We build pick-and-place units and small robot axes that run on 230 V drives. We need an AC servo motor for their horizontal axes, 10,000 a year.

1. Rating: 4.18 N m at stall, 11.1 N m peak, 5000 rpm and 1.8 kW, bolted to an aluminium plate in air of 40 °C.
2. The existing drive has a 325 V DC bus and gives 8.5 A rms continuously and 27 A rms at peak. It has an input for a normally closed over-temperature contact.
3. Rotor inertia: at most 1.5 kg cm², because our axes reverse constantly.
4. Mounting: IEC 60072 flange FF100, with M6 screws on a 100 mm circle. The machine's register is 80 H7 and 3.5 mm deep.
5. Our hubs have a 16 H7 bore and a 5 mm keyway, are up to 35 mm long, and are drawn on by an M5 screw. The shaft's tip stands 40 mm ahead of the mounting face.
6. The shaft bears 420 N across the middle of its end at full speed, or 180 N along it toward the motor. Calculated bearing life (L10) under the 420 N: 30,000 h.
7. The drive reads 1024 sine and cosine periods a turn and a serial absolute position, at 5 V. Position over 4096 turns must survive power-off without a battery.
8. Our cables end in M23 plugs, one for power and one for signals. They must be able to leave forward, sideways or backward.
9. Room: 220 mm behind the mounting face, with the connectors in any position. The body stays within a 100 mm square. Connectors may stand up to 100 mm above the shaft's axis and reach 75 mm to either side. Mass: at most 5.5 kg.
10. IP50 in dry rooms, with provision for adding a shaft seal later. Storage down to -30 °C.
11. Encoder and connectors must be replaceable without touching winding or bearings.
12. No holding brake.
13. Works cost: 280 euros at most.

# The design

**How thick may the rotor be?**

The inertia limit comes first. For a given torque, diameter squared times length is fixed, while inertia grows with the fourth power of diameter times length. At equal torque, inertia therefore rises with the square of the diameter. I choose a permanent-magnet rotor 39 mm across and 76 mm long. Its magnets weigh 180 g at a mean radius of 17.7 mm, which is 0.56 kg cm². The steel sleeve under them adds 0.52, and shaft, rings and small parts about 0.27, so 1.35 in all. A shorter 45 mm rotor would have about 1.35 × (45/39)² = 1.8, over the limit.

Eight poles face twelve teeth. Each tooth is 5.6 mm wide over a 76 mm stack, 97 % of it iron. At an estimated 1.53 T it carries 0.63 mWb. A phase has four coils of 27 turns and links 68 mWb, so 1.5 × 4 pole pairs × 0.068 gives 0.41 N m per ampere crest. The drive's 8.5 A rms, or 12 A crest, makes 4.9 N m, and 4.7 once the magnets are skewed. With 22 turns it would be 3.8 N m, too little. A third more turns would use up the voltage: 27 turns already induce about 140 V crest at 5000 rpm, of the 325/√3 = 188 V available. At 27 A rms the iron saturates, and I estimate 12.7 N m.

Twelve teeth and eight poles cog every 15 degrees. Three rows of magnets, each turned 5 degrees from the last, spread that out. The magnets are bonded to the sleeve. At full speed each 7.5 g arc pulls with 0.0075 × 524² × 0.0177 = 36 N on about 310 mm² of glue, so the 0.3 mm aramid band is a second safeguard. It leaves 0.5 mm of clear gap in the 40 mm bore.

**Getting the wire past a 1.4 mm slot mouth**

A one-piece stator ring would need needle winding through the slot mouths. Mine are 1.4 mm wide at the bore and the enamelled wire is 1.28 mm, so no needle passes. Wider mouths would cost flux and add cogging. I split the stator into twelve teeth, wind each in the open, and join them by round dovetails. The turns then nest in four layers of 10, 9, 6 and 2.

That makes 26 million sheets a year, so a progressive die stamps them and locks them into stacks. I take 0.35 mm steel, because at 333 Hz eddy losses grow with the square of thickness. Moulded PPS caps and aramid paper insulate each tooth. A ring board (its copper, still undrawn, must bear 27 A) joins the 24 coil ends in star and carries three thermal switches in series, one over a coil of each phase. Filled epoxy takes the heat out, which matters at 8.5 A / 1.13 mm² = 7.5 A/mm².

**A body of warm aluminium round cold-sized steel**

A die-cast pot could hold the stator, but 1 degree of draft over 121 mm is 2.1 mm a side to turn away, into the casting's pores. An extruded 6063 housing has no draft, conducts heat better, and brings the four tie-screw hollows with it. Its section is a cross, 88 mm over the lobes, with the corners drawn in for the M6 screw heads.

The cost aim decides the shields. Milled from solid, the front one starts as a 0.57 kg block and mostly becomes chips. Die-cast in A380 it needs only light turning and drilling, and at this volume the die is soon paid for. The rear shield and cover follow.

The stator is shrunk in with 0.1 mm of grip. At 100 °C aluminium outgrows steel by 11e-6 × 80 K × 80 mm = 0.07 mm, which leaves 0.03, or 0.015 in the widest JS7 bore. The stator's own diameter still needs a tolerance that keeps grip. A spring pin in a back groove fixes its angle. Four M4 tie screws clamp the shields. Warming to 100 °C adds at most 11e-6 × 80 K × 205,000 = 180 MPa in their shanks, or about 260 MPa in the thinner thread, on top of the preload, so I use class 12.9. The preload is still to be set, so that thread and casting bear the sum.

**Bearings, and a shaft that grows less than its housing**

The bearings' middles are 117 mm apart, and the 420 N acts 34.5 mm ahead of the front one. It therefore carries 420 × 151.5/117 = 544 N. A 6203 would last about 20,000 h. A 6303, at 13.5 kN, gives (13,500/544)³ million turns, or 51,000 h. Its 47 mm seat runs on to the front, so a 17 × 47 × 7 seal fits there later.

The front outer ring is bonded and backed by a circlip. The rear bearing, a 6201, slides against a wave spring of 89 N. Its 0.025 mm of play shrinks by 0.018 mm at -30 °C, so in the middle of its tolerance it still slides. An O-ring in the seat stops creep.

The C45 shaft sees 14.5 N m of bending at the front bearing, which is 30 MPa on 17 mm. With 11.5 MPa of shear at peak torque that makes 36, or 108 if notches treble it; C45 bears some 250 in reversal. At peak torque the key presses on the hub with 1390 N over 20 × 2 mm, or 35 MPa.

**The room behind the rear bearing**

The bought encoder counts turns by gears, so it needs no battery. Its hub sits on a 1:10 cone, and a stainless spring plate keeps its body from turning while giving way to misalignment. Two bought M23 swivel receptacles stand side by side, 66 mm over their flanges. The housing's lobe is only 55 mm wide, so the rear block widens to 70.5 mm under them. Ears 83 mm across make room for the spring plate's posts.

No lead is potted in. Two keyed sockets on the ring board reach through the rear shield. Three phase leads of 1.5 mm² and two thermal leads plug in there, an earth lead goes to a post in the shield, and eight encoder leads run to the signal receptacle.

**Building it**

Wind the teeth, join the ring and solder the board. Drop the stator into the housing at 200 °C and pot it. Fit the front shield with bearing and rotor, then the rear shield and tie screws. The receptacles follow with their plugs, then the encoder, set to its commutation zero, and the cover. Service runs backward from the cover and stops short of bearings and winding. A new encoder must be zeroed again.

**Check against the brief**

- Stall and peak torque: to be tested; calculated 4.7 and about 12.7 N m.
- 5000 rpm on the drive's bus: to be tested; about 140 V induced of 188 V.
- 1.8 kW in 40 °C air: to be tested. I estimate 110 W of loss, a housing at about 100 °C and a winding up to 113 °C. This is the tightest point. A housing that hot burns a hand at a touch, so it carries two yellow hot-surface signs, one on top and one on the side that has no label. The motor's manual, still to be written, must tell the user to let it cool before anyone handles it.
- Over-temperature contact: met; three switches that open at 140 °C.
- Inertia: met, 1.35 kg cm².
- Flange, register and hub: met. The pilot is 2.7 mm high, and 37.3 mm of shaft is free for the hub. The rear block covers the two upper mounting screws, so they need a short key from the side.
- Shaft loads: met for strength and for life, 51,000 h. Grease life at full heat may be shorter and is to be calculated and tested. A 180 N push exceeds the 89 N preload, so the shaft then moves back by the front bearing's play.
- Feedback: met by the encoder's rating. Its temperature limit isn't in the order text yet and must suit the hot shield.
- Cable directions: met, 180 degrees of swivel.
- Room: met. The body ends at 179 mm, and a connector reaches 195 mm at most. The flange is 89.4 mm square. Connectors stand 86.3 mm above the axis and reach 62 mm sideways.
- Mass: met, 4.6 kg.
- IP50: to be tested; O-rings and a gasket close the joints. Seal provision: met.
- Storage at -30 °C: to be tested; a rear bearing seat at the tight end of its tolerance has no play left there, so the seat must be made wider.
- Replacement of encoder and connectors: met for access. The 1:10 cone holds by itself, so the encoder's hub needs a forcing thread, which isn't in the model yet.
- No brake: met.
- Cost: not costed; quotes must be set against the 280 euros before release. Castings, extrusion, stamped stacks and bought connectors serve it.

design.py (build123d, millimetres) builds the pieces and their assembly, and ends with product, the parts list, where each made piece names the folder of its shop programs. Its other words: bodies: what moves as one, the first standing still; joins: how the copies of a body hold; joints: a tree, each at 0 in the pose drawn; holds_by: the pair that keeps a setting, or hand, or load; stops: copies that meet at the end of a range; cables: drawn only; order: each copy with the way it comes from, and how far; show: about six seconds of the product at work; stands: false if it is held, hung or bolted down; mounted: what a wall, door or bench holds; in_place: wound, tied or threaded where it sits; carries: the load of its use; yearly: how many are made in a year; spec: the ratings, loads, sizes and flows of such a product; drives: what moves each axis; tolerances: datums, sizes and fits that matter, by piece. Part 1 of 2:

FILE: design.py
"""Low-inertia 230 V AC servo motor, 100 mm bolt circle: 4.18 N m, 5000 rpm, 1.8 kW.

Motor frame: z runs along the shaft from the mounting face to the rear, y points up,
x to the right as seen from the rear. Names that end in _Z are stations on that axis.
"""
from math import cos, radians, sin, tan

from build123d import *


# ---------------------------------------------------------------- flange and front shield
FLANGE, FLANGE_T, FLANGE_R = 89.4, 9.9, 6.5
BOLT_CIRCLE, BOLT_HOLE = 100, 7  # IEC 60072 flange FF100, for M6 bolts
PILOT_D, PILOT_H, RECESS_D = 80, 2.7, 72  # pilot 80 j6
HUB_D, HUB_STEP_D, HUB_STEP_Z = 53, 59, 3.5
POCKET_Z, WEB_Z = 10, 13.5
RIB_ANGLE, RIB_Z, RIB_LEDGE_D = 36, 0.2, 57
EJECTOR_D, EJECTOR_R, EJECTOR_ANGLE = 5, 32.4, 8.5
NOTCH_Z, NOTCH_R = 6, 4.2
TIE_R, TIE_ANGLE, TIE_HOLE, TIE_L = 45.8, 60, 4.5, 132
FRONT_SPIGOT_D, FRONT_SPIGOT_Z = 78, 17
FRONT_HUB_Z, FRONT_SHOULDER_D = 23.5, 40
STOCK, DRAFT, CORE_DRAFT, CAST_R = 0.4, 1, 3, 0.6  # of the die castings

# ---------------------------------------------------------------- fits and seals
SPIGOT_PLAY = 0.05  # 0.025 to 0.075 within the tolerances
SEAT_PLAY = 0.025  # room for the front ring's retaining compound; the rear ring still slides at -30 C
JOURNAL_GRIP, FRONT_GRIP = 0.006, 0.011  # shaft end k6 and rear journal k5; the front journal is m5, as it carries the thrust
ROTOR_GRIP, RING_GRIP, STATOR_GRIP = 0.025, 0.045, 0.1  # shrink fits; those in aluminium still grip at 100 C
LEAD_IN = 0.5
CORD, CORD_GROOVE_W, CORD_GROOVE_DEPTH, CORD_LAND = 1.5, 2, 1.2, 2  # O-rings, squeezed 20 %
M3, M4, M5, M3_CLEAR = 3, 4, 5, 3.4
PITCH = {M3: 0.5, M4: 0.7, M5: 0.8}
DRILL_POINT = 140

# ---------------------------------------------------------------- housing
BODY, LOBE, LOBE_R, BOLT_WAY_R = 88, 55, 2, 10
HOUSING_END_Z = 131
TIE_PORT = 5.5  # the extruded hollows leave 0.75 round each tie bolt
LOCK_PIN_D, LOCK_PIN_L, LOCK_PIN_Z = 3, 5, 38  # keys the stator; it lies under the side label
FLUTE_Y, FLUTE_W, FLUTE_DEPTH = 15.5, 7, 1.2  # two flutes in each side
LABEL_W, LABEL_L, LABEL_T, LABEL_X, LABEL_Z = 25.4, 76.2, 0.2, 3, 52
SERIAL_ARC, SERIAL_Z, SERIAL_W = 40, 0.5, 8  # a small label on the wall of the flange's lower pocket
SIGN_W, SIGN_R, SIGN_Z = 25, 1.5, 104  # hot-surface triangles: one behind the top label, one between the flutes of the free side

# ---------------------------------------------------------------- rear shield and cover
REAR_SPIGOT_Z, REAR_WALL_Z, FLOOR_Z, BLOCK_END_Z = 125.5, 130, 134, 166.5
BLOCK_W, BLOCK_WALL, PAD_Y = 70.5, 3.2, 43.6
EAR_W, EAR_H = 83, 28  # side ears of the rear block
REAR_HUB_D, SPRING_SEAT_Z, REAR_HUB_Z, REAR_SHAFT_HOLE = 40, 138.5, 141, 24
POST_D, POST_R, POST_Z, SPOT_FACE_D = 7.4, 32, 153, 10  # for the spring plate
EARTH_POST_D, EARTH_POST, EARTH_Z = 9.5, (0, 33), 143
SCREW_RIB_W, SCREW_RIB_Y, BOSS_R = 6.4, 36.2, 3.4  # under the connector and cover screws
COVER_SCREWS = [(30, 31.7), (-30, 31.7), (-22.3, -38.3), (22.3, -38.3)]
GASKET_T, COVER_BOSS_H, COVER_BOSS_D, GASKET_HOLE = 1.5, 1, 6.2, 5.8  # the cover's bosses grip the foam and let it be squeezed by a third
COVER_Z = BLOCK_END_Z + COVER_BOSS_H
COVER_T, DOME_D, DOME_WALL, END_Z = 3, 60, 2.5, 179
WINDOW_PLAY = 0.8  # round the stator's two sockets
COVER_TAP, POST_TAP, PAD_TAP, TIE_TAP, EARTH_TAP = 6, 7, 5.3, 8.2, 8  # thread depths
TIE_BOSS_D, SIDE_BOSS_H, UPPER_BOSS_H, BOSS_DRAFT = 8.4, 5, 8.5, 2  # for the tie bolts' threads: one behind each side lobe, one in the encoder room

# ---------------------------------------------------------------- shaft and bearings
SHAFT_D, SHAFT_L, SHAFT_TAP = 16, 40, 12.5  # 16 k6 with a centre tapped M5; it ends 40 from the mounting face, and its shoulder is level with the pilot's top
KEY_W, KEY_L, KEYWAY_DEPTH, KEYWAY_L, KEY_ANGLE = 5, 25, 3, 32, 210  # DIN 6885 A
KEYWAY_W = KEY_W - 0.027  # the middle of P9
FRONT_BORE, FRONT_OD, FRONT_W, FRONT_BEARING_Z = 17, 47, 14, 7.5  # bearing 6303; the seat also takes a seal 17 x 47 x 7
FRONT_INNER_D, FRONT_OUTER_ID, BEARING_SEAL_T = 25, 38, 0.8
REAR_BORE, REAR_OD, REAR_W, REAR_BEARING_Z = 12, 32, 10, 126.5  # bearing 6201
REAR_INNER_D, REAR_OUTER_ID = 18.4, 25.6
BORE_CLIP_T, BORE_CLIP_GROOVE_D, BORE_CLIP_GROOVE_W, BORE_CLIP_ANGLE = 1.75, 49.5, 1.85, 250  # DIN 472
SHAFT_CLIP_T, SHAFT_CLIP_GROOVE_D, SHAFT_CLIP_GROOVE_W = 1, 11.5, 1.1  # DIN 471
COLLAR_D, ROTOR_SEAT_D, NECK_D = 23, 20, 17
TAPER_Z, TAPER_L, TAPER_D, TAPER_RATIO, TAPER_TAP = 140.5, 11, 10.2, 10, 8  # encoder cone 1:10, ground to a gauge
WAVE_OD, WAVE_ID, WAVE_T, WAVES, WAVE_PRELOAD = 31.6, 24.8, 0.4, 3, 0.2

# ---------------------------------------------------------------- rotor
POLES, ROWS, MAGNET_L, MAGNET_W, SKEW = 8, 3, 25.4, 12.24, 5  # eight magnets close a ring, 0.05 apart at their inner edges
SLEEVE_D, GLUE_LINE, MAGNET_OD, BAND_D = 32, 0.05, 38.4, 39
RING_T, RING_CHAMFER, RING_BORE = 3, 0.3, ROTOR_SEAT_D + ROTOR_GRIP - RING_GRIP
ROTOR_L = ROWS * MAGNET_L
SLEEVE_L = ROTOR_L + 0.4  # the balance rings stop on the sleeve, clear of the magnets

# ---------------------------------------------------------------- stator
TEETH, SHEETS, SHEET_T = 12, 217, 0.35  # thin sheets, sold with their insulating varnish, keep the iron cool at full speed
STATOR_BORE, STATOR_D, STACK_Z, STATOR_ANGLE = 40, 80, 33.5, 60
TOOTH_W, SHOE_W, SHOE_X, YOKE_X, SLOT_R = 5.6, 9, 21.3, 35, 0.5
DOVETAIL_R, DOVETAIL_AT, DOVETAIL_OUT, DOVETAIL_PLAY = 0.8, 38.1, 0.55, 0.02
BACK_GROOVE_W, BACK_GROOVE_X = 3.1, 38.8  # the winder holds a stack by it, and the housing's pin enters one
INTERLOCKS, INTERLOCK_D, INTERLOCK_H, INTERLOCK_GRIP = [(24.5, 0), (31.5, 0)], 2, 0.2, 0.02
PEG_X, PEG_Y, PEG_HOLE, PEG_PLAY, PEG_H = 37.4, 4.4, 1.6, 0.1, 2.5  # a cap's two pegs stand in the yoke, clear of the flux at the tooth's root
LINER_T, LINER_R, LINER_LAP, FLAP_GAP = 0.25, 0.3, 2, 0.8  # the paper laps each cap by 2, and resin runs between the two flaps of a slot
CROWN_H, CROWN_R, CROWN_WALL, CAP_WALL = 3.6, 1.55, 1.3, 1.1
INNER_FLANGE_H, OUTER_FLANGE_W, OUTER_FLANGE_H, BOARD_POST_D, BOARD_POST_H = 6.5, 16.6, 7.5, 2.6, 11.5
POCKET_BLOCK_T, POCKET_BLOCK_W, POCKET_FLOOR = 3.5, 12.4, 1.5
WIRE_D, WIRE_PITCH, LAYERS = 1.2, 1.28, (10, 9, 6, 2)  # bare and enamelled; the turns of each nested layer, 27 in all
WIRE_END_X, WIRE_END_Z = 38, 4.2
TERMINAL_X, TERMINAL_Y, TERMINAL_T, TERMINAL_W, TERMINAL_PIN_D = 36.8, 3.4, 1.8, 3.8, 1.6
BOARD_OD, BOARD_ID, BOARD_T, PIN_PLAY, PIN_STICKOUT = 78.6, 41, 2, 0.3, 1.2
# One thermal switch over a coil of each phase; it hangs under the ring board by its two pins.
SWITCH_D, SWITCH_T, SWITCH_R, SWITCH_TEETH, SWITCH_PITCH, SWITCH_PIN_D = 9.5, 4, 26, (3, 4, 5), 5, 0.7
# Two sockets stand on the board and reach through the rear shield. Their angles count from the first tooth.
PHASE_SOCKET = dict(r=30, angle=-6, thick=7, wide=16.4, ways=3, pitch=5, pin=1.6)
SENSOR_SOCKET = dict(r=29.5, angle=75, thick=4.6, wide=7.4, ways=2, pitch=2.5, pin=SWITCH_PIN_D)
STATOR_SOCKET_H, STATOR_SOCKET_WALL, STATOR_PLUG_L, STATOR_PLUG_DEPTH = 12, 1, 13, 7
POTTING_Z, POTTING_END_Z = 21.5, 125
PEGS = [(PEG_X, PEG_Y), (PEG_X, -PEG_Y)]
STACK_L, TOOTH_ANGLE = SHEETS * SHEET_T, 360 / TEETH
STACK_MID_Z, STACK_END_Z = STACK_Z + STACK_L / 2, STACK_Z + STACK_L
BOARD_Z = STACK_END_Z + BOARD_POST_H
BOARD_TOP_Z = BOARD_Z + BOARD_T
STATOR_PLUG_Z = BOARD_TOP_Z + STATOR_SOCKET_H - STATOR_PLUG_DEPTH
ROTOR_Z, SLEEVE_Z = STACK_MID_Z - ROTOR_L / 2, STACK_MID_Z - SLEEVE_L / 2
COIL_X, COIL_Y, LAYER_RISE = YOKE_X - LINER_T, TOOTH_W / 2 + LINER_T, WIRE_PITCH * cos(radians(30))  # the winding starts in this corner of the liner

# ---------------------------------------------------------------- encoder
ENCODER_D, ENCODER_L, ENCODER_Z, ENCODER_ROOM_D, ENCODER_BOARD_T = 50, 16, 144.3, 40, 1.6
ENCODER_HUB_D, ENCODER_HUB_Z, ENCODER_SCREW_Z, CONE_RESERVE, DISC_Z = 14, 142.5, 157, 2.5, 153
PLATE_T, PLATE_OD, PLATE_ID, PLATE_Z, PLATE_BEND_R = 0.5, 48, 30, 142.3, 2
LEG_R, LEG_W, LEG_END, LEG_TIP_R = 26.5, 9, 3.5, 3  # inside of the four legs, their width, and what stands past a screw
ENCODER_BOSS_D, ENCODER_BOSS_Z, ENCODER_TAP = 6, 155, 6.5
ENCODER_BOARD_Z = ENCODER_Z + ENCODER_L
SOCKET_ANGLE, SOCKET_R, SOCKET_W, SOCKET_H, PLUG_R = 115, 18, 12, 4.5, 26

# ---------------------------------------------------------------- connectors
CONNECTOR_X, CONNECTOR_Z, SWIVEL = 20, 153, 180
BASE_W, BASE_T, BASE_HOLES, CABLE_HOLE = 26, 3.5, 19.8, 16  # M23 flange with four M3 screws
SCREW_POCKET_D = 6.2
SKIRT_D, SKIRT_Z, JOURNAL_D, JOURNAL_TOP, LUG_ANGLE = 21.6, 6.3, 17.6, 13, 20
ELBOW_D, ELBOW_H, ELBOW_FRONT, ELBOW_REAR, ELBOW_FLAT, ELBOW_FLAT_W = 27, 29.5, 23, 14, 13.2, 11
FLANK_R, FLANK_ANGLE = 11, 28  # the tail's flanks, like the neck, stay inside the screw heads
BARREL_D, BARREL_ID, BARREL_COLLAR_D, MOUTH = 23, 21, 25, 40  # M23 x 1 quick-lock, with its thread and ramps drawn as plain rings
BARREL_FLAT_R, BARREL_FLAT_L = 11, 8
INSERT_D, INSERT_BACK, INSERT_FACE = 19, 17, 30
POWER_PIN_D, SIGNAL_PIN_D, PIN_CIRCLE, PIN_TIP, EARTH_LEAD = 2, 1, 6.5, 38, 1  # the earth pin meets its socket first
BASE_RING_ID, SNAP_WIRE, SNAP_Z, CONTACT_GRIP = 19, 1, 8.3, 0.02
BASE_BORE, SLEEVE_GRIP, SLEEVE_BORE = 11.4, 0.6, 9  # a silicone sleeve gathers the leads below the swivel
POWER_LEAD_D, ENCODER_LEAD_D, SENSOR_LEAD_D, PLUG_PITCH = 2.6, 0.9, 1, 1.25

AXIS_H = FLANGE / 2
MOTOR = Plane((0, 0, AXIS_H), x_dir=(-1, 0, 0), z_dir=(0, 1, 0)).location
ON_BASE = (Align.CENTER, Align.CENTER, Align.MIN)


def polar(r, angle, centre=(0, 0)):
    return centre[0] + r * cos(radians(angle)), centre[1] + r * sin(radians(angle))


def turned(spot, angle):
    return tuple(Vector(*spot).rotate(Axis.Z, angle))[:2]


def slope(angle, run):
    return run * tan(radians(angle))


def at_z(z):
    return Plane.XY.offset(z)


def mirrored(half):
    """A whole outline from its right half, top to bottom."""
    return half + [(-x, *rest) for x, *rest in reversed(half)]


TIES = [polar(TIE_R, TIE_ANGLE + 90 * k) for k in range(4)]
POSTS = [(POST_R, 0), (-POST_R, 0)]
BASE_SCREWS = [(i * BASE_HOLES / 2, j * BASE_HOLES / 2) for i in (-1, 1) for j in (-1, 1)]
PAD_SCREWS = [(side * CONNECTOR_X + x, CONNECTOR_Z + z) for side in (-1, 1) for x, z in BASE_SCREWS]
# Pins are lettered and numbered clockwise, as seen at the mouth.
POWER_PINS = {letter: polar(PIN_CIRCLE, 180 - 60 * k) for k, letter in enumerate("ABCD")}
SPARE_PLACES = [(0, 2.5), (0, -1), (0, -4.5), (-3.5, -5), (3.5, -5)]
SIGNAL_PLACES = {**{k: polar(PIN_CIRCLE, 90 - k * 360 / 11) for k in range(1, 12)}, **{12 + k: polar(3.2, 90 - k * 72) for k in range(5)}, 17: (0, 0)}
SIGNAL_PINS = {number: SIGNAL_PLACES[number] for number in (1, 2, 3, 4, 5, 6, 9, 10, 13, 14)}


# ================================================================ sketches and cutters
def outline(corners, plane=Plane.XY):
    """A face through corners (u, v) or (u, v, radius)."""
    clockwise = sum(a[0] * b[1] - a[1] * b[0] for a, b in zip(corners, corners[1:] + corners[:1])) < 0
    corners = corners[::-1] if clockwise else corners
    with BuildSketch(plane) as face:
        Polygon(*[c[:2] for c in corners], align=None)
        for u, v, r in (c for c in corners if len(c) > 2):
            fillet(face.vertices().sort_by_distance((u, v))[0], r)
    return face.sketch


def forward(sketch):
    """The same sketch, facing toward -z."""
    return Sketch([-face for face in sketch.faces()])


def section(corners):
    """The half section (radius, z) of a round piece."""
    return outline(corners, Plane.XZ)


def ring_section(outer_d, inner_d, z0, z1, chamfer_size=0):
    a, b, c = inner_d / 2, outer_d / 2, chamfer_size
    if not c:
        return section([(a, z0), (b, z0), (b, z1), (a, z1)])
    return section([(a, z0 + c), (a + c, z0), (b - c, z0), (b, z0 + c), (b, z1 - c), (b - c, z1), (a + c, z1), (a, z1 - c)])


def sector(inner_r, outer_r, angle, z=0, corner_r=0):
    """Part of a ring, symmetric about x."""
    with BuildSketch(at_z(z)) as face:
        with BuildLine():
            inner = CenterArc((0, 0), inner_r, -angle / 2, angle)
            outer = CenterArc((0, 0), outer_r, -angle / 2, angle)
            Line(inner @ 0, outer @ 0)
            Line(inner @ 1, outer @ 1)
        make_face()
        if corner_r:
            fillet(face.vertices(), corner_r)
    return face.sketch


def drill_depth(d, thread):
    """How deep the tap drill's full diameter goes."""
    return thread + 1.6 * PITCH[d]


def tapped_hole(d, thread):
    """A blind thread from z = 0 down, with the drill's point."""
    core, depth = (d - PITCH[d]) / 2, drill_depth(d, thread)
    with BuildPart() as hole:
        revolve(section([(0, 0), (d / 2, 0), (d / 2, -thread), (core, -thread), (core, -depth), (0, -depth - slope(90 - DRILL_POINT / 2, core))]), Axis.Z)
    return hole.part


def cross_corners():
    """The body's outline: four lobes, with room for the mounting bolts between them."""
    a, b = BODY / 2, LOBE / 2
    return mirrored([(b, a, LOBE_R), (b, b, BOLT_WAY_R), (a, b, LOBE_R), (a, -b, LOBE_R), (b, -b, BOLT_WAY_R), (b, -a, LOBE_R)])


def block_corners(inset, top):
    """The rear block's outline, drawn in by inset."""
    w, e, h, b, low = (v / 2 - inset for v in (BLOCK_W, EAR_W, EAR_H, LOBE, BODY))
    return mirrored([(w, top, 1), (w, h, 2.5), (e, h, 3), (e, -h, 3), (w, -h, 2.5), (w, -b, 1.4), (b, -b, 6), (b, -low, 2.5)])


BLOCK_INSET = slope(DRAFT, BLOCK_END_Z - FLOOR_Z)


def room_corners():
    """The encoder room at its mouth, with the ribs that take the connector and cover screws."""
    w, e, h, b, low = (v / 2 - BLOCK_INSET - BLOCK_WALL for v in (BLOCK_W, EAR_W, EAR_H, LOBE, BODY))
    roof, inner, outer = PAD_Y - 3.5, CONNECTOR_X - BASE_HOLES / 2, CONNECTOR_X + BASE_HOLES / 2 - M3
    left, right = inner - SCREW_RIB_W / 2, inner + SCREW_RIB_W / 2
    (_, upper), (foot_x, foot_y) = COVER_SCREWS[0], COVER_SCREWS[3]
    return mirrored([
        (left, roof, 2), (left, SCREW_RIB_Y, 1.5), (right, SCREW_RIB_Y, 1.5), (right, roof, 2),
        (outer, roof, 2), (outer, upper - BOSS_R, 2.5), (w, upper - BOSS_R, 2), (w, h, 3), (e, h, 2), (e, -h, 2), (w, -h, 3),
        (w, -b, 2), (b + 3, -b - 1, 4), (b, foot_y + BOSS_R, 2), (foot_x - BOSS_R, foot_y + BOSS_R, 3), (foot_x - BOSS_R, -low, 2)])


# ================================================================ shields, housing and cover
def front_shield_casting():
    """As it leaves the die, with stock on the faces that are turned. It parts at the back of the flange."""
    face, tip, back, hub_end, spigot_end = -STOCK, -PILOT_H - STOCK, FLANGE_T + STOCK, FRONT_HUB_Z + STOCK, FRONT_SPIGOT_Z + STOCK
    seat, shoulder, pilot, spigot = FRONT_OD / 2 - 0.3, FRONT_SHOULDER_D / 2 - 0.3, PILOT_D / 2 + STOCK, FRONT_SPIGOT_D / 2 + STOCK
    floor, hub, step, recess = FRONT_BEARING_Z + FRONT_W - STOCK, HUB_D / 2, HUB_STEP_D / 2, RECESS_D / 2
    x, y = TIES[0]
    with BuildPart() as rib_core:
        extrude(forward(sector(28.7, 35.6, RIB_ANGLE - 10, WEB_Z + 1, 2)), WEB_Z - RIB_Z - 2, taper=CORE_DRAFT)
        fillet(rib_core.edges().group_by(Axis.Z)[0], CAST_R)
    with BuildPart() as shield:
        with BuildSketch(Plane((0, 0, back), z_dir=(0, 0, -1))):
            RectangleRounded(FLANGE, FLANGE, FLANGE_R)
        extrude(amount=back - face, taper=DRAFT)
        # pilot, hub and spigot
        revolve(section([(0, tip), (pilot - 0.1, tip), (pilot, face, CAST_R), (pilot + 2, face), (pilot + 2, back), (spigot + 0.2, back), (spigot, spigot_end), (35.9, spigot_end),
                         (35.7, WEB_Z, CAST_R), (27.7, WEB_Z, 0.8), (27.2, hub_end), (0, hub_end)]), Axis.Z)
        # the recess between hub and pilot, with a step round the hub
        revolve(section([(hub, tip), (recess, tip), (recess - slope(CORE_DRAFT, POCKET_Z - tip), POCKET_Z, 1), (step + 0.3, POCKET_Z, 1),
                         (step, HUB_STEP_Z, 0.8), (hub + 0.35, HUB_STEP_Z, 0.8)]), Axis.Z, mode=Mode.SUBTRACT)
        # four broad ribs on the diagonals, cored from behind, each with two ejector marks
        for angle in range(45, 360, 90):
            turn = Rot(Z=angle)
            extrude(forward(turn * sector(hub - 1.5, recess + 2, RIB_ANGLE + 2, RIB_Z + POCKET_Z)), POCKET_Z, taper=CORE_DRAFT)
            extrude(forward(turn * sector(hub - 1, RIB_LEDGE_D / 2, RIB_ANGLE - 1, RIB_Z)), RIB_Z - tip, taper=2 * CORE_DRAFT)
            add(turn * rib_core.part, mode=Mode.SUBTRACT)
            with Locations(*[(*polar(EJECTOR_R, angle + side * EJECTOR_ANGLE), RIB_Z) for side in (-1, 1)]):
                Cone(EJECTOR_D / 2, EJECTOR_D / 2 - 0.1, 0.25, align=ON_BASE, mode=Mode.SUBTRACT)
        fillet(shield.edges().filter_by(GeomType.CIRCLE).filter_by_position(Axis.Z, RIB_Z, RIB_Z).filter_by(lambda e: abs(2 * e.radius - RIB_LEDGE_D) < 0.01), CAST_R)
        # notches for the heads of the tie screws, open to the edge
        apex, rise = (x + NOTCH_R, y - NOTCH_R * (1 + 2 ** 0.5)), 16
        notch = outline([(*apex, NOTCH_R), (apex[0], apex[1] + rise), (apex[0] - rise, apex[1] + rise)], at_z(face))
        for angle in range(0, 360, 90):
            extrude(Rot(Z=angle) * notch, NOTCH_Z - face, taper=CORE_DRAFT, mode=Mode.SUBTRACT)
        # a groove round the spigot and pockets under the housing's lobes thin the flange
        revolve(section([(spigot + 0.2, back), (spigot + 0.4, back - 2.6, 0.6), (spigot + 1.9, back - 2.6, 0.6), (spigot + 2.1, back)]), Axis.Z, mode=Mode.SUBTRACT)
        with Locations(*[(-x, y, back) for x, y in TIES]):
            Cone(2.2, 2.6, FLANGE_T - 3, align=(Align.CENTER, Align.CENTER, Align.MAX), mode=Mode.SUBTRACT)
        # cored bore and bolt holes
        revolve(section([(0, tip), (seat, tip), (seat - STOCK, floor, 0.8), (shoulder, floor), (shoulder - 0.15, hub_end), (0, hub_end)]), Axis.Z, mode=Mode.SUBTRACT)
        with Locations(at_z(face)), PolarLocations(BOLT_CIRCLE / 2, 4, 45):
            Cone(BOLT_HOLE / 2 - 0.25, BOLT_HOLE / 2 - 0.65, back - face, align=ON_BASE, mode=Mode.SUBTRACT)
    return shield.part


def make_front_shield():
    seat, pilot, spigot, shoulder = (FRONT_OD + SEAT_PLAY) / 2, PILOT_D / 2, (FRONT_SPIGOT_D - SPIGOT_PLAY) / 2, FRONT_SHOULDER_D / 2
    floor, groove_z, c, far = FRONT_BEARING_Z + FRONT_W, FRONT_SPIGOT_Z - CORD_LAND, LEAD_IN, FLANGE
    with BuildPart() as shield:
        add(front_shield_casting())
        # mounting face, pilot, bearing seat and circlip groove, turned in one clamping
        revolve(section([(0, -5), (far, -5), (far, 0), (pilot, 0), (pilot, c - PILOT_H), (pilot - c, -PILOT_H), (seat + c, -PILOT_H), (seat, c - PILOT_H),
                         (seat, floor), (shoulder, floor), (shoulder, FRONT_HUB_Z + 1), (0, FRONT_HUB_Z + 1)]), Axis.Z, mode=Mode.SUBTRACT)
        revolve(ring_section(BORE_CLIP_GROOVE_D, FRONT_BORE, FRONT_BEARING_Z - BORE_CLIP_GROOVE_W, FRONT_BEARING_Z), Axis.Z, mode=Mode.SUBTRACT)
        # back face, spigot and O-ring groove
        revolve(section([(far, FLANGE_T), (spigot, FLANGE_T), (spigot, FRONT_SPIGOT_Z - c), (spigot - c, FRONT_SPIGOT_Z), (32, FRONT_SPIGOT_Z),
                         (32, FRONT_HUB_Z), (0, FRONT_HUB_Z), (0, FRONT_HUB_Z + 1), (far, FRONT_HUB_Z + 1)]), Axis.Z, mode=Mode.SUBTRACT)
        revolve(ring_section(far, FRONT_SPIGOT_D - 2 * CORD_GROOVE_DEPTH, groove_z - CORD_GROOVE_W, groove_z), Axis.Z, mode=Mode.SUBTRACT)
        with PolarLocations(BOLT_CIRCLE / 2, 4, 45):
            Hole(BOLT_HOLE / 2)
        with Locations(*TIES):
            Hole(TIE_HOLE / 2)
    return shield.part


def housing_corners():
    """The extrusion's outline: the cross, fluted on both sides."""
    a, w, d = BODY / 2, FLUTE_W / 2, FLUTE_DEPTH
    flutes = [corner for y in (FLUTE_Y, -FLUTE_Y) for corner in ((a, y + w, 1), (a - d, y + w - d, 1), (a - d, y - w + d, 1), (a, y - w, 1))]
    cross = cross_corners()
    return mirrored(cross[:3] + flutes + cross[3:6])


def make_housing():
    front, main, c = FRONT_SPIGOT_D / 2, STATOR_D / 2, LEAD_IN
    with BuildPart() as housing:
        extrude(outline(housing_corners(), at_z(FLANGE_T)), HOUSING_END_Z - FLANGE_T)
        with Locations(*TIES):
            Hole(TIE_PORT / 2)
        with Locations(Plane((BODY / 2, 0, LOCK_PIN_Z), z_dir=(1, 0, 0))):
            Hole(LOCK_PIN_D / 2, LOCK_PIN_L)
        # the stator comes in from the rear and stops on the step
        revolve(section([(0, FLANGE_T), (front + c, FLANGE_T), (front, FLANGE_T + c), (front, STACK_Z), (main, STACK_Z),
                         (main, HOUSING_END_Z - 2 * c), (main + c, HOUSING_END_Z), (0, HOUSING_END_Z)]), Axis.Z, mode=Mode.SUBTRACT)
    return housing.part


def rear_shield_casting():
    """As it leaves the die. It parts at the floor of the encoder room."""
    face, tip, mouth, top = HOUSING_END_Z - STOCK, REAR_SPIGOT_Z - STOCK, BLOCK_END_Z + STOCK, PAD_Y + BLOCK_INSET + 0.3
    spigot, hub, seat, hole = STATOR_D / 2 + STOCK, REAR_HUB_D / 2, REAR_OD / 2 - 0.3, REAR_SHAFT_HOLE / 2 - 0.3
    w, b, flare = BLOCK_W / 2, LOBE / 2, slope(2 * CORE_DRAFT, FLOOR_Z - REAR_WALL_Z + 1)
    with BuildPart() as shield:
        # a plate of the housing's outline, filled out to the block that carries the connectors
        extrude(forward(outline(mirrored([(w, top, 1), (w, b, 2.5), *cross_corners()[2:6]]), at_z(FLOOR_Z))), FLOOR_Z - face, taper=DRAFT)
        extrude(outline(block_corners(0, top), at_z(FLOOR_Z)), mouth - FLOOR_Z, taper=DRAFT)
        extrude(forward(outline(room_corners(), at_z(mouth))), mouth - FLOOR_Z, taper=1.5 * DRAFT, mode=Mode.SUBTRACT)
        # spigot and bearing hub
        revolve(section([(0, tip), (spigot - 0.2, tip), (spigot, face, CAST_R), (spigot + 1, face), (hub + 3, FLOOR_Z), (hub + 1, FLOOR_Z), (hub, REAR_HUB_Z), (0, REAR_HUB_Z)]), Axis.Z)
        revolve(section([(hub, tip), (36.6, tip), (36.2, REAR_WALL_Z, 1), (hub + 0.5, REAR_WALL_Z, 1)]), Axis.Z, mode=Mode.SUBTRACT)
        revolve(section([(0, tip), (seat, tip), (seat - STOCK, SPRING_SEAT_Z - STOCK, 0.8), (hole, SPRING_SEAT_Z - STOCK), (hole - 0.2, REAR_HUB_Z), (0, REAR_HUB_Z)]), Axis.Z, mode=Mode.SUBTRACT)
        # posts for the spring plate and the earth lug, each tied to its wall
        with BuildSketch(at_z(FLOOR_Z)):
            with PolarLocations(POST_R + 2.5, 2):
                SlotCenterToCenter(5, POST_D)
        extrude(amount=POST_Z + STOCK - FLOOR_Z, taper=BOSS_DRAFT)
        with BuildSketch(at_z(FLOOR_Z)):
            with Locations((EARTH_POST[0], EARTH_POST[1] + 2.5)):
                SlotCenterToCenter(5, EARTH_POST_D, rotation=90)
        extrude(amount=EARTH_Z + STOCK - FLOOR_Z, taper=CORE_DRAFT)
        floor = shield.faces().filter_by(Plane.XY).filter_by_position(Axis.Z, FLOOR_Z, FLOOR_Z).sort_by(SortBy.AREA)[-1]
        fillet(floor.edges(), CAST_R)
        # bosses for the tie bolts; the lower bolt ends in a cover screw's rib
        with BuildSketch(at_z(FLOOR_Z)):
            with Locations(TIES[0]):
                Circle(TIE_BOSS_D / 2)
        extrude(amount=UPPER_BOSS_H, taper=BOSS_DRAFT)
        with BuildSketch(at_z(FLOOR_Z)):
            with PolarLocations(0, 2), Locations((TIES[3][0] - 2, TIES[3][1])):
                SlotCenterToCenter(4, TIE_BOSS_D)
        extrude(amount=SIDE_BOSS_H, taper=BOSS_DRAFT)
        # windows for the stator's sockets, flared to lead them in
        with BuildSketch(at_z(REAR_WALL_Z - 1)):
            for socket in (PHASE_SOCKET, SENSOR_SOCKET):
                with PolarLocations(socket["r"], 1, STATOR_ANGLE + socket["angle"]):
                    RectangleRounded(socket["thick"] + 2 * (WINDOW_PLAY + flare), socket["wide"] + 2 * (WINDOW_PLAY + flare), 2)
        extrude(amount=FLOOR_Z - REAR_WALL_Z + 1, taper=2 * CORE_DRAFT, mode=Mode.SUBTRACT)
    return shield.part


SEAT_RING_Z = REAR_BEARING_Z + REAR_W / 2  # an O-ring in the seat keeps the sliding outer ring from creeping


def make_rear_shield():
    spigot, seat, hole, c, far = (STATOR_D - SPIGOT_PLAY) / 2, (REAR_OD + SEAT_PLAY) / 2, REAR_SHAFT_HOLE / 2, LEAD_IN, FLANGE
    tip, groove_z = REAR_SPIGOT_Z, REAR_SPIGOT_Z + CORD_LAND
    pad = Plane((0, PAD_Y, 0), x_dir=(1, 0, 0), z_dir=(0, 1, 0))
    with BuildPart() as shield:
        add(rear_shield_casting())
        # joint face, spigot, O-ring groove and bearing seat, turned in one clamping
        revolve(section([(0, tip - 1), (far, tip - 1), (far, HOUSING_END_Z), (spigot, HOUSING_END_Z), (spigot, tip + c), (spigot - c, tip), (seat + c, tip), (seat, tip + c),
                         (seat, SPRING_SEAT_Z), (hole, SPRING_SEAT_Z), (hole, REAR_HUB_Z + 1), (0, REAR_HUB_Z + 1)]), Axis.Z, mode=Mode.SUBTRACT)
        revolve(ring_section(far, STATOR_D - 2 * CORD_GROOVE_DEPTH, groove_z, groove_z + CORD_GROOVE_W), Axis.Z, mode=Mode.SUBTRACT)
        revolve(ring_section(REAR_OD + 2 * CORD_GROOVE_DEPTH, REAR_BORE, SEAT_RING_Z - CORD_GROOVE_W / 2, SEAT_RING_Z + CORD_GROOVE_W / 2), Axis.Z, mode=Mode.SUBTRACT)
        # milled: gasket face, connector pad and the tops of the posts
        split(bisect_by=at_z(BLOCK_END_Z), keep=Keep.BOTTOM)
        split(bisect_by=pad, keep=Keep.BOTTOM)
        with Locations(*[(*spot, POST_Z) for spot in POSTS], (*EARTH_POST, EARTH_Z)):
            Cylinder(SPOT_FACE_D / 2, 1, align=ON_BASE, mode=Mode.SUBTRACT)
        with Locations(pad), Locations(*[(side * CONNECTOR_X, -CONNECTOR_Z) for side in (-1, 1)]):
            Hole(CABLE_HOLE / 2, PAD_Y - SCREW_RIB_Y + 1.5)
        for plane, spots, d, thread in (
                (pad, [(x, -z) for x, z in PAD_SCREWS], M3, PAD_TAP),
                (at_z(BLOCK_END_Z), COVER_SCREWS, M3, COVER_TAP),
                (at_z(POST_Z), POSTS, M3, POST_TAP),
                (at_z(EARTH_Z), [EARTH_POST], M4, EARTH_TAP),
                (Plane((0, 0, HOUSING_END_Z), x_dir=(1, 0, 0), z_dir=(0, 0, -1)), [(x, -y) for x, y in TIES], M4, TIE_TAP)):
            with Locations(plane), Locations(*spots):
                add(tapped_hole(d, thread), mode=Mode.SUBTRACT)
    return shield.part


def cover_corners():
    return block_corners(BLOCK_INSET, PAD_Y - 0.5)


def make_rear_cover():
    back, dome, ear = COVER_Z + COVER_T, DOME_D / 2, EAR_W / 2 - BLOCK_INSET - BLOCK_WALL - 0.3
    lean = slope(3 * CORE_DRAFT, END_Z - back)
    with BuildPart() as cover:
        extrude(outline(cover_corners(), at_z(COVER_Z)), COVER_T, taper=1.5 * DRAFT)
        revolve(section([(0, COVER_Z), (dome + 2, COVER_Z), (dome + 2, back), (dome, back, 1.5), (dome - lean, END_Z, 3.5), (0, END_Z)]), Axis.Z)
        revolve(section([(0, COVER_Z), (dome - DOME_WALL + 0.4, COVER_Z), (dome - DOME_WALL - lean + 0.4, END_Z - DOME_WALL, 1.5), (0, END_Z - DOME_WALL)]), Axis.Z, mode=Mode.SUBTRACT)
        # two tabs find the ears of the block
        with BuildSketch(Plane((0, 0, COVER_Z), x_dir=(1, 0, 0), z_dir=(0, 0, -1))):
            with GridLocations(2 * ear - 3, 0, 2, 1):
                RectangleRounded(3, EAR_H - 2 * (BLOCK_INSET + BLOCK_WALL + 2), 1.2)
        extrude(amount=3, taper=2 * CORE_DRAFT)
        fillet([e for e in cover.edges().filter_by_position(Axis.Z, COVER_Z, COVER_Z) if dome < abs(e.center().X) < ear + 1 and abs(e.center().Y) < EAR_H / 2 - BLOCK_WALL], CAST_R)
        # the screws clamp through four bosses
        with Locations(*[(*spot, BLOCK_END_Z) for spot in COVER_SCREWS]):
            Cone(COVER_BOSS_D / 2 - slope(2 * CORE_DRAFT, COVER_BOSS_H), COVER_BOSS_D / 2, COVER_BOSS_H, align=ON_BASE)
            Cone(M3_CLEAR / 2 + slope(CORE_DRAFT, back - BLOCK_END_Z), M3_CLEAR / 2, back - BLOCK_END_Z, align=ON_BASE, mode=Mode.SUBTRACT)
    return cover.part


def gasket_opening():
    w, e, h, b, low = (v / 2 - BLOCK_INSET - BLOCK_WALL for v in (BLOCK_W, EAR_W, EAR_H, LOBE, BODY))
    (top_x, top_y), (foot_x, foot_y), roof, land = COVER_SCREWS[0], COVER_SCREWS[3], PAD_Y - 4.5, M3_CLEAR / 2 + 3.1
    return mirrored([(top_x - land, roof, 2), (top_x - land, top_y - land, 3), (w, top_y - land, 2), (w, h, 3), (e, h, 1.5), (e, -h, 1.5), (w, -h, 3),
                     (w, -b, 2), (b + 3, -b - 1, 4), (b, foot_y + land, 2), (foot_x - land, foot_y + land, 3), (foot_x - land, -low, 2)])


def make_cover_gasket():
    with BuildPart() as gasket:
        extrude(outline(cover_corners()), GASKET_T)
        extrude(outline(gasket_opening()), GASKET_T, mode=Mode.SUBTRACT)
        with Locations(*COVER_SCREWS):
            Hole(GASKET_HOLE / 2)
    return gasket.part


def label_corners():
    return mirrored([(LABEL_W / 2, LABEL_L / 2, 3), (LABEL_W / 2, -LABEL_L / 2, 3)])


def make_label():
    with BuildPart() as label:
        extrude(outline(label_corners()), LABEL_T)
    return label.part


def make_warning_sign():
    """An equilateral triangle, its point toward +y."""
    w, h = SIGN_W / 2, SIGN_W * cos(radians(30)) / 2
    with BuildPart() as sign:
        extrude(outline([(0, h, SIGN_R), (w, -h, SIGN_R), (-w, -h, SIGN_R)]), LABEL_T)
    return sign.part


def make_serial_label():
    """It lies on the drafted wall of the flange's recess."""
    front, rear = ((RECESS_D / 2 - slope(CORE_DRAFT, z + PILOT_H + STOCK), z) for z in (SERIAL_Z, SERIAL_Z + SERIAL_W))
    with BuildPart() as label:
        revolve(section([front, rear, (rear[0] - LABEL_T, rear[1]), (front[0] - LABEL_T, front[1])]), Axis.Z, SERIAL_ARC)
    return label.part


# ================================================================ rotor
SHAFT_END_Z, ROTOR_SEAT_Z, ROTOR_SEAT_END_Z = TAPER_Z + TAPER_L, SLEEVE_Z - RING_T, SLEEVE_Z + SLEEVE_L + RING_T + 1
SHAFT_CLIP_Z = REAR_BEARING_Z + REAR_W


def shaft_profile():
    """(radius, z) from the drive end to the encoder cone."""
    end, front, seat, rear = (SHAFT_D + JOURNAL_GRIP) / 2, (FRONT_BORE + FRONT_GRIP) / 2, (ROTOR_SEAT_D + ROTOR_GRIP) / 2, (REAR_BORE + JOURNAL_GRIP) / 2
    collar, neck, cone, abutment, c = COLLAR_D / 2, NECK_D / 2, TAPER_D / 2, FRONT_BEARING_Z + FRONT_W, LEAD_IN
    return [(end - c, -SHAFT_L), (end, c - SHAFT_L), (end, -PILOT_H), (front, 2 * c - PILOT_H), (front, abutment), (collar, abutment),
            (collar, ROTOR_SEAT_Z), (seat, ROTOR_SEAT_Z), (seat, ROTOR_SEAT_END_Z - 2 * c), (seat - c, ROTOR_SEAT_END_Z), (neck, ROTOR_SEAT_END_Z),
            (neck, REAR_BEARING_Z), (rear, REAR_BEARING_Z), (rear, TAPER_Z - 2 * c), (cone, TAPER_Z), (cone - TAPER_L / TAPER_RATIO / 2, SHAFT_END_Z)]


CENTRE_D = {M5: 6.4, M4: 5.2}  # mouths of the 60 degree centres


def make_shaft():
    with BuildPart() as shaft:
        revolve(section([(0, -SHAFT_L), *shaft_profile(), (0, SHAFT_END_Z)]), Axis.Z)
        revolve(ring_section(NECK_D, SHAFT_CLIP_GROOVE_D, SHAFT_CLIP_Z, SHAFT_CLIP_Z + SHAFT_CLIP_GROOVE_W), Axis.Z, mode=Mode.SUBTRACT)
        # the keyway runs out through the end
        with BuildSketch(Plane.YZ.offset(SHAFT_D / 2 - KEYWAY_DEPTH)):
            with Locations((0, -SHAFT_L)):
                SlotOverall(2 * KEYWAY_L, KEYWAY_W, rotation=90)
        extrude(amount=KEY_W, mode=Mode.SUBTRACT)
        for end, d, thread in ((Plane((0, 0, -SHAFT_L), z_dir=(0, 0, -1)), M5, SHAFT_TAP), (at_z(SHAFT_END_Z), M4, TAPER_TAP)):
            with Locations(end):
                add(tapped_hole(d, thread), mode=Mode.SUBTRACT)
                CounterSinkHole(d / 2, CENTRE_D[d] / 2, depth=2, counter_sink_angle=60)
    return shaft.part


def make_rotor_sleeve():
    with BuildPart() as sleeve:
        revolve(ring_section(SLEEVE_D, ROTOR_SEAT_D, 0, SLEEVE_L, LEAD_IN), Axis.Z)
    return sleeve.part


def make_balance_ring():
    with BuildPart() as ring:
        revolve(ring_section(MAGNET_OD, RING_BORE, 0, RING_T, RING_CHAMFER), Axis.Z)
    return ring.part


def make_magnet():
    """An arc with parallel sides: each stops against its neighbour, which sets the pole pitch."""
    with BuildPart() as magnet:
        with BuildSketch():
            add(sector(SLEEVE_D / 2 + GLUE_LINE, MAGNET_OD / 2, 90))
            Rectangle(2 * MAGNET_OD, MAGNET_W, mode=Mode.INTERSECT)
        extrude(amount=MAGNET_L, dir=(0, 0, 1))
    return magnet.part


def make_magnet_band():
    with BuildPart() as band:
        revolve(ring_section(BAND_D, MAGNET_OD, 0, ROTOR_L + RING_T), Axis.Z)
    return band.part


# ================================================================ stator: x runs out along a tooth
def lamination_face():
    """One tooth with its piece of yoke: a round dovetail on one flank, its socket in the other, and a groove in the back."""
    half, t, s, far, g = TOOTH_ANGLE / 2, TOOTH_W / 2, SHOE_W / 2, STATOR_D / 2, BACK_GROOVE_W / 2
    with BuildSketch() as face:
        add(sector(STATOR_BORE / 2, (STATOR_D + STATOR_GRIP) / 2, TOOTH_ANGLE))
        for side in (1, -1):
            slot = [(0, s), (SHOE_X, s), (SHOE_X, t, SLOT_R), (YOKE_X, t, SLOT_R), (YOKE_X, far), (0, far)]
            add(outline([(x, side * y, *r) for x, y, *r in slot]), mode=Mode.SUBTRACT)
        add(outline([(far + 1, g), (BACK_GROOVE_X, g, 0.25), (BACK_GROOVE_X, -g, 0.25), (far + 1, -g)]), mode=Mode.SUBTRACT)
        with Locations(turned((DOVETAIL_AT, DOVETAIL_OUT), half)):
            Circle(DOVETAIL_R - DOVETAIL_PLAY)
        with Locations(turned((DOVETAIL_AT, DOVETAIL_OUT), -half)):
            Circle(DOVETAIL_R, mode=Mode.SUBTRACT)
        with Locations(*PEGS):
            Circle(PEG_HOLE / 2, mode=Mode.SUBTRACT)
    return face.sketch


def make_lamination():
    """Two half-sheared pegs lock it into the sheet below as the die stacks it."""
    with BuildPart() as lamination:
        extrude(lamination_face(), SHEET_T, dir=(0, 0, 1))
        with Locations(*[(*spot, -INTERLOCK_H) for spot in INTERLOCKS]):
            Cylinder((INTERLOCK_D + INTERLOCK_GRIP) / 2, INTERLOCK_H, align=ON_BASE)
        with Locations(*[(*spot, SHEET_T) for spot in INTERLOCKS]):
            Hole(INTERLOCK_D / 2, INTERLOCK_H)
    return lamination.part


def make_end_lamination():
    """The first sheet of a stack has holes in place of pegs, and so parts it from the stack before."""
    with BuildPart() as lamination:
        extrude(lamination_face(), SHEET_T, dir=(0, 0, 1))
        with Locations(*INTERLOCKS):
            Hole(INTERLOCK_D / 2)
    return lamination.part


TERMINALS = [(TERMINAL_X, TERMINAL_Y), (TERMINAL_X, -TERMINAL_Y)]  # for a coil's start and its tail


def cap_back_face():
    """The cap's outer flange, with the block that holds the terminals."""
    with BuildSketch() as face:
        with Locations((YOKE_X + CAP_WALL / 2, 0)):
            RectangleRounded(CAP_WALL, OUTER_FLANGE_W, 0.4)
        add(outline([(YOKE_X + 0.5, POCKET_BLOCK_W / 2), (YOKE_X + POCKET_BLOCK_T, POCKET_BLOCK_W / 2, 1.2),
                     (YOKE_X + POCKET_BLOCK_T, -POCKET_BLOCK_W / 2, 1.2), (YOKE_X + 0.5, -POCKET_BLOCK_W / 2)]))
    return face.sketch


def make_tooth_cap():
    """Stands on the end of a stack, at z = 0, flush with the slot's iron, so that the liners lap it on three sides."""
    w, down = TOOTH_W / 2, Plane((0, 0, 0), x_dir=(1, 0, 0), z_dir=(0, 0, -1))
    root = (PEG_HOLE - PEG_PLAY) / 2
    tip = root - slope(DRAFT, PEG_H - LEAD_IN)
    with BuildPart() as peg:
        revolve(section([(0, 0), (root, 0), (tip, LEAD_IN - PEG_H), (tip - LEAD_IN / 2, -PEG_H), (0, -PEG_H)]), Axis.Z)
    with BuildPart() as cap:
        # a cored crown for the wire, between two flanges
        extrude(outline(mirrored([(w, CROWN_H, CROWN_R), (w, 0)]), Plane.YZ.offset(SHOE_X - 0.3)), YOKE_X - SHOE_X + 0.6)
        with BuildSketch():
            with Locations(((SHOE_X + YOKE_X) / 2, 0)):
                RectangleRounded(YOKE_X - SHOE_X - 1, TOOTH_W - 2 * CROWN_WALL, 1)
        extrude(amount=CROWN_H - CROWN_WALL, taper=2 * CORE_DRAFT, mode=Mode.SUBTRACT)
        with BuildSketch():
            with Locations((SHOE_X - CAP_WALL / 2, 0)):
                RectangleRounded(CAP_WALL, SHOE_W, 0.4)
        extrude(amount=INNER_FLANGE_H, taper=DRAFT / 2)
        extrude(cap_back_face(), OUTER_FLANGE_H, taper=DRAFT / 2)
        crown_edges = cap.edges().filter_by_position(Axis.Z, 0.1, CROWN_H).filter_by_position(Axis.Y, -w - 0.01, w + 0.01)
        fillet([e for e in crown_edges if min(abs(e.center().X - x) for x in (SHOE_X, YOKE_X)) < 0.1], LINER_R)
        # a post for the ring board
        with Locations((TERMINAL_X, 0, OUTER_FLANGE_H)):
            Cone(BOARD_POST_D / 2, BOARD_POST_D / 2 - 0.1, BOARD_POST_H - OUTER_FLANGE_H, align=ON_BASE)
        # two terminal pockets, each crossed by a slot for the wire
        with BuildSketch(at_z(POCKET_FLOOR)):
            with Locations(*TERMINALS):
                Rectangle(TERMINAL_T - CONTACT_GRIP, TERMINAL_W - CONTACT_GRIP)
        extrude(amount=OUTER_FLANGE_H, mode=Mode.SUBTRACT)
        with BuildSketch(down.offset(-OUTER_FLANGE_H)):
            with Locations(*TERMINALS):
                Rectangle(POCKET_BLOCK_T + 0.6, WIRE_PITCH + 0.2)
        extrude(amount=OUTER_FLANGE_H - WIRE_END_Z + WIRE_D / 2, taper=DRAFT, mode=Mode.SUBTRACT)
        # two pegs into the stack, each with a lead-in
        with Locations(*PEGS):
            add(peg.part)
    return cap.part


def make_coil_terminal():
    """It is pushed into its pocket over the wire, whose enamel its slot cuts through. Its pointed pin leads the ring board on."""
    r, tip = TERMINAL_PIN_D / 2, BOARD_POST_H + BOARD_T + PIN_STICKOUT
    with BuildPart() as terminal:
        with BuildSketch(at_z(POCKET_FLOOR)):
            Rectangle(TERMINAL_T, TERMINAL_W)
        extrude(amount=OUTER_FLANGE_H - POCKET_FLOOR)
        with BuildSketch(Plane.YZ):
            SlotCenterPoint((0, POCKET_FLOOR), (0, WIRE_END_Z), WIRE_D - CONTACT_GRIP)
        extrude(amount=TERMINAL_T, both=True, mode=Mode.SUBTRACT)
        revolve(section([(0, OUTER_FLANGE_H), (r, OUTER_FLANGE_H), (r, tip - 0.9), (0.2, tip), (0, tip)]), Axis.Z)
    return terminal.part


def flap_y(x, under=0):
    """Where a liner's flap runs, beside the slot's middle."""
    return slope(TOOTH_ANGLE / 2, x) - (FLAP_GAP / 2 + under) / cos(radians(TOOTH_ANGLE / 2))


def make_slot_liner():
    """Paper along yoke, tooth and shoe. After winding its flap is folded over the coil: it shuts the slot's mouth and parts the phases."""
    t, y, r, end = LINER_T, TOOTH_W / 2, LINER_R, COIL_X - 0.1
    with BuildPart() as liner:
        extrude(outline([(YOKE_X, flap_y(YOKE_X)), (YOKE_X, y, r + t), (SHOE_X, y, r + t), (SHOE_X, flap_y(SHOE_X), r + t), (end, flap_y(end)),
                         (end, flap_y(end, t)), (SHOE_X + t, flap_y(SHOE_X + t, t), r), (SHOE_X + t, COIL_Y, r), (COIL_X, COIL_Y, r), (COIL_X, flap_y(YOKE_X))]),
                STACK_L / 2 + LINER_LAP, both=True)
    return liner.part


def turn_centres(layer):
    """From the yoke inward. Each layer lies in the grooves of the one below."""
    return [(COIL_X - WIRE_PITCH * (turn + 0.5 + layer % 2 / 2), COIL_Y + WIRE_PITCH / 2 + layer * LAYER_RISE) for turn in range(LAYERS[layer])]


def make_coil():
    """Both ends run out through the cap's pockets. The four layers are one body with the outer turns as ridges"""
    r, flat, ridges, edge = WIRE_PITCH / 2, slope(22.5, WIRE_PITCH / 2), [], COIL_X
    for layer in reversed(range(len(LAYERS))):
        for x, y in turn_centres(layer):
            if x < edge - flat:
                ridges += [(x + flat, y + r), (x - flat, y + r), (x - r, y + flat)]
                edge = x - r
    foot, _ = turn_centres(0)[-1]
    corners = [(COIL_X - r + flat, COIL_Y), (COIL_X, COIL_Y + r - flat), (COIL_X, turn_centres(2)[0][1] + flat), *ridges, (foot - r, COIL_Y + r), (foot - flat, COIL_Y)]
    with BuildPart() as coil:
        with BuildSketch(mode=Mode.PRIVATE) as former:
            RectangleRounded(2 * COIL_Y, STACK_L + 2 * CROWN_H, CROWN_R)
        sweep(outline(corners), Plane.YZ.offset(COIL_X) * former.sketch.wire())
        with BuildSketch(Plane.YZ.offset(COIL_X - r)):
            with Locations(*[(y, STACK_L / 2 + WIRE_END_Z) for _, y in TERMINALS]):
                Circle(WIRE_D / 2)
        extrude(amount=WIRE_END_X - COIL_X + r)
    return coil.part


def socket_ways(socket):
    """Where a socket's contacts stand on the ring board."""
    return [turned((socket["r"], (way - (socket["ways"] - 1) / 2) * socket["pitch"]), socket["angle"]) for way in range(socket["ways"])]

COIL_STARTS, COIL_TAILS = ([turned(spot, k * TOOTH_ANGLE) for k in range(TEETH)] for spot in TERMINALS)
SWITCH_PINS = [[turned((SWITCH_R, side * SWITCH_PITCH / 2), k * TOOTH_ANGLE) for side in (-1, 1)] for k in SWITCH_TEETH]
BOARD_PINS = [(COIL_STARTS + COIL_TAILS, TERMINAL_PIN_D), (sum(SWITCH_PINS, []), SWITCH_PIN_D), *((socket_ways(socket), socket["pin"]) for socket in (PHASE_SOCKET, SENSOR_SOCKET))]


def make_ring_board():
    with BuildPart() as board:
        revolve(ring_section(BOARD_OD, BOARD_ID, 0, BOARD_T), Axis.Z)
        for spots, pin in BOARD_PINS:
            with Locations(*spots):
                Hole((pin + PIN_PLAY) / 2)
    return board.part


def make_thermal_switch():
    """In its insulating cap, which lies against the board's underside at z = 0."""
    with BuildPart() as switch:
        revolve(section([(0, 0), (SWITCH_D / 2, 0, 0.5), (SWITCH_D / 2, -SWITCH_T, 0.8), (0, -SWITCH_T)]), Axis.Z)
        with GridLocations(0, SWITCH_PITCH, 1, 2):
            Cylinder(SWITCH_PIN_D / 2, BOARD_T + PIN_STICKOUT, align=ON_BASE)
    return switch.part


def stator_plug_face(socket, under=0):
    """A rib on one side keys the plug."""
    thick, wide = (socket[size] - 2 * STATOR_SOCKET_WALL - under for size in ("thick", "wide"))
    with BuildSketch() as face:
        RectangleRounded(thick, wide, 0.5)
        with Locations((thick / 2, wide / 4)):
            Rectangle(STATOR_SOCKET_WALL, 1.2)
    return face.sketch


def make_stator_socket(socket):
    """It stands on the board at z = 0. Its contacts and latch are left undrawn"""
    with BuildPart() as housing:
        with BuildSketch():
            RectangleRounded(socket["thick"], socket["wide"], 0.5)
        extrude(amount=STATOR_SOCKET_H)
        chamfer(housing.edges().group_by(Axis.Z)[-1], 0.3)
        extrude(Pos(Z=STATOR_SOCKET_H) * stator_plug_face(socket, CONTACT_GRIP), -STATOR_PLUG_DEPTH, mode=Mode.SUBTRACT)
        with GridLocations(0, socket["pitch"], 1, socket["ways"]):
            Cylinder(socket["pin"] / 2, BOARD_T + PIN_STICKOUT, align=(Align.CENTER, Align.CENTER, Align.MAX))
    return housing.part


def make_stator_plug(socket):
    with BuildPart() as plug:
        extrude(stator_plug_face(socket), STATOR_PLUG_L)
        chamfer(plug.edges().group_by(Axis.Z)[0], 0.3)
    return plug.part


def make_potting():
    """Filled epoxy round both coil heads, joined through the slots. It is drawn clear of the single wires"""
    bore, front, main, end, clear = STATOR_BORE / 2 + 0.1, FRONT_SPIGOT_D / 2, STATOR_D / 2, STACK_L / 2, 0.02
    with BuildPart() as room:
        # one wound tooth: liners, the steps of the coil, and both caps
        extrude(outline([(x, side * (flap_y(x) + clear)) for x, side in ((SHOE_X, 1), (YOKE_X, 1), (YOKE_X, -1), (SHOE_X, -1))]), end + LINER_LAP, both=True)
        for layer in range(1, len(LAYERS)):
            x, y = turn_centres(layer)[-1]
            start, build = max(x - 1.6 * WIRE_PITCH, SHOE_X), y + WIRE_PITCH / 2 - COIL_Y + clear
            with BuildSketch(Plane.YZ.offset(start)):
                RectangleRounded(2 * (COIL_Y + build), 2 * (end + CROWN_H + build), CROWN_R + build)
            extrude(amount=YOKE_X + 0.1 - start)
        with Locations((SHOE_X - 1, 0)):
            Box(2, SHOE_W, 2 * (end + INNER_FLANGE_H))
        extrude(cap_back_face(), end + OUTER_FLANGE_H, both=True)
        with Locations((TERMINAL_X, 0)):
            Cylinder(BOARD_POST_D / 2, 2 * (end + BOARD_POST_H))
    with BuildPart() as potting:
        revolve(section([(bore, FRONT_HUB_Z + 1.5), (HUB_STEP_D / 2 - 1, FRONT_HUB_Z + 1.5), (HUB_STEP_D / 2 + 2, POTTING_Z), (front, POTTING_Z), (front, STACK_Z), (bore, STACK_Z)]), Axis.Z)
        revolve(ring_section(2 * main, 2 * bore, STACK_END_Z, POTTING_END_Z), Axis.Z)
        with Locations((0, 0, STACK_MID_Z)):
            with PolarLocations(bore + 0.1, TEETH, TOOTH_ANGLE / 2):
                Box(YOKE_X + 0.9 - bore, FLAP_GAP - 4 * clear, STACK_L, align=(Align.MIN, Align.CENTER, Align.CENTER))
            with PolarLocations(0, TEETH):
                add(room.part, mode=Mode.SUBTRACT)
        # the ring board and what it carries
        revolve(ring_section(BOARD_OD, BOARD_ID, BOARD_Z, BOARD_TOP_Z), Axis.Z, mode=Mode.SUBTRACT)
        for spots, pin in BOARD_PINS:
            with Locations(*[(*spot, BOARD_Z + BOARD_T / 2) for spot in spots]):
                Cylinder(pin / 2 + clear, BOARD_T + 2 * PIN_STICKOUT, mode=Mode.SUBTRACT)
        with Locations(*[(*spot, STACK_END_Z) for spot in COIL_STARTS + COIL_TAILS]):
            Cylinder(TERMINAL_PIN_D / 2 + clear, BOARD_POST_H, align=ON_BASE, mode=Mode.SUBTRACT)
        with Locations(*[(*polar(SWITCH_R, k * TOOTH_ANGLE), BOARD_Z - SWITCH_T) for k in SWITCH_TEETH]):
            Cylinder(SWITCH_D / 2, SWITCH_T, align=ON_BASE, mode=Mode.SUBTRACT)
        with BuildSketch(at_z(BOARD_TOP_Z)):
            for socket in (PHASE_SOCKET, SENSOR_SOCKET):
                with PolarLocations(socket["r"], 1, socket["angle"]):
                    RectangleRounded(socket["thick"], socket["wide"], 0.5)
        extrude(amount=STATOR_SOCKET_H, mode=Mode.SUBTRACT)
    return potting.part


# ================================================================ encoder
def spring_plate_face(foot_reach, leg_reach):
    """The flat ring, with arms that reach so far along x and along y."""
    with BuildSketch() as face:
        Circle(PLATE_OD / 2)
        Rectangle(2 * foot_reach, LEG_W)
        Rectangle(LEG_W, 2 * leg_reach)
        fillet([v for v in face.vertices() if abs(Vector(v).length - PLATE_OD / 2) < 1e-6], 1)
        Circle(PLATE_ID / 2, mode=Mode.SUBTRACT)
    return face.sketch


def make_spring_plate():
    """The encoder's stator coupling, which sits unloaded. Two legs stand on the posts and bend along x, two hold the encoder and bend along y,
    and the ring gives to end play; all four legs take torque edgewise. About 150 N/mm across, 16 N/mm along the axis and 490 N m/rad."""
    t, r, root, out = PLATE_T, PLATE_BEND_R, LEG_R - PLATE_BEND_R, LEG_R + PLATE_T
    foot, toe, eye = POST_Z - PLATE_Z, POST_R + LEG_END, ENCODER_BOSS_Z - PLATE_Z
    with BuildPart() as post_leg:
        extrude(section([(root - 0.5, 0), (out, 0, r + t), (out, foot, r), (toe, foot), (toe, foot + t), (LEG_R, foot + t, r + t), (LEG_R, t, r), (root - 0.5, t)]), LEG_W / 2, both=True)
        fillet(post_leg.edges().filter_by(Axis.Z).group_by(Axis.X)[-1], LEG_TIP_R)
        with Locations((POST_R, 0, foot + t)):
            Hole(M3_CLEAR / 2, t)
    with BuildPart() as encoder_leg:
        extrude(section([(root - 0.5, 0), (out, 0, r + t), (out, eye + LEG_END), (LEG_R, eye + LEG_END), (LEG_R, t, r), (root - 0.5, t)]), LEG_W / 2, both=True)
        fillet(encoder_leg.edges().filter_by(Axis.X).group_by(Axis.Z)[-1], LEG_TIP_R)
        with Locations(Plane((out, 0, eye), z_dir=(1, 0, 0))):
            Hole(M3_CLEAR / 2, t)
    with BuildPart() as plate:
        extrude(spring_plate_face(root, root), t)
        with PolarLocations(0, 2):
            add(post_leg.part)
        with PolarLocations(0, 2, 90):
            add(encoder_leg.part)
    return plate.part


ENCODER_BOSSES = [Plane((0, side * LEG_R, ENCODER_BOSS_Z), x_dir=(1, 0, 0), z_dir=(0, side, 0)) for side in (1, -1)]


def make_encoder_body():
    r, room, hub, sunk = ENCODER_D / 2, ENCODER_ROOM_D / 2, ENCODER_HUB_D / 2 + 0.03, (Align.CENTER, Align.CENTER, Align.MAX)
    with BuildPart() as body:
        revolve(section([(hub, ENCODER_Z), (r - 1, ENCODER_Z), (r, ENCODER_Z + 1), (r, ENCODER_BOARD_Z), (room, ENCODER_BOARD_Z), (room, DISC_Z - 2), (hub, DISC_Z - 2)]), Axis.Z)
        with Locations(*ENCODER_BOSSES):
            Cylinder(ENCODER_BOSS_D / 2, LEG_R - r + 1, align=sunk)
            Cylinder(M3 / 2, ENCODER_TAP, align=sunk, mode=Mode.SUBTRACT)
    return body.part
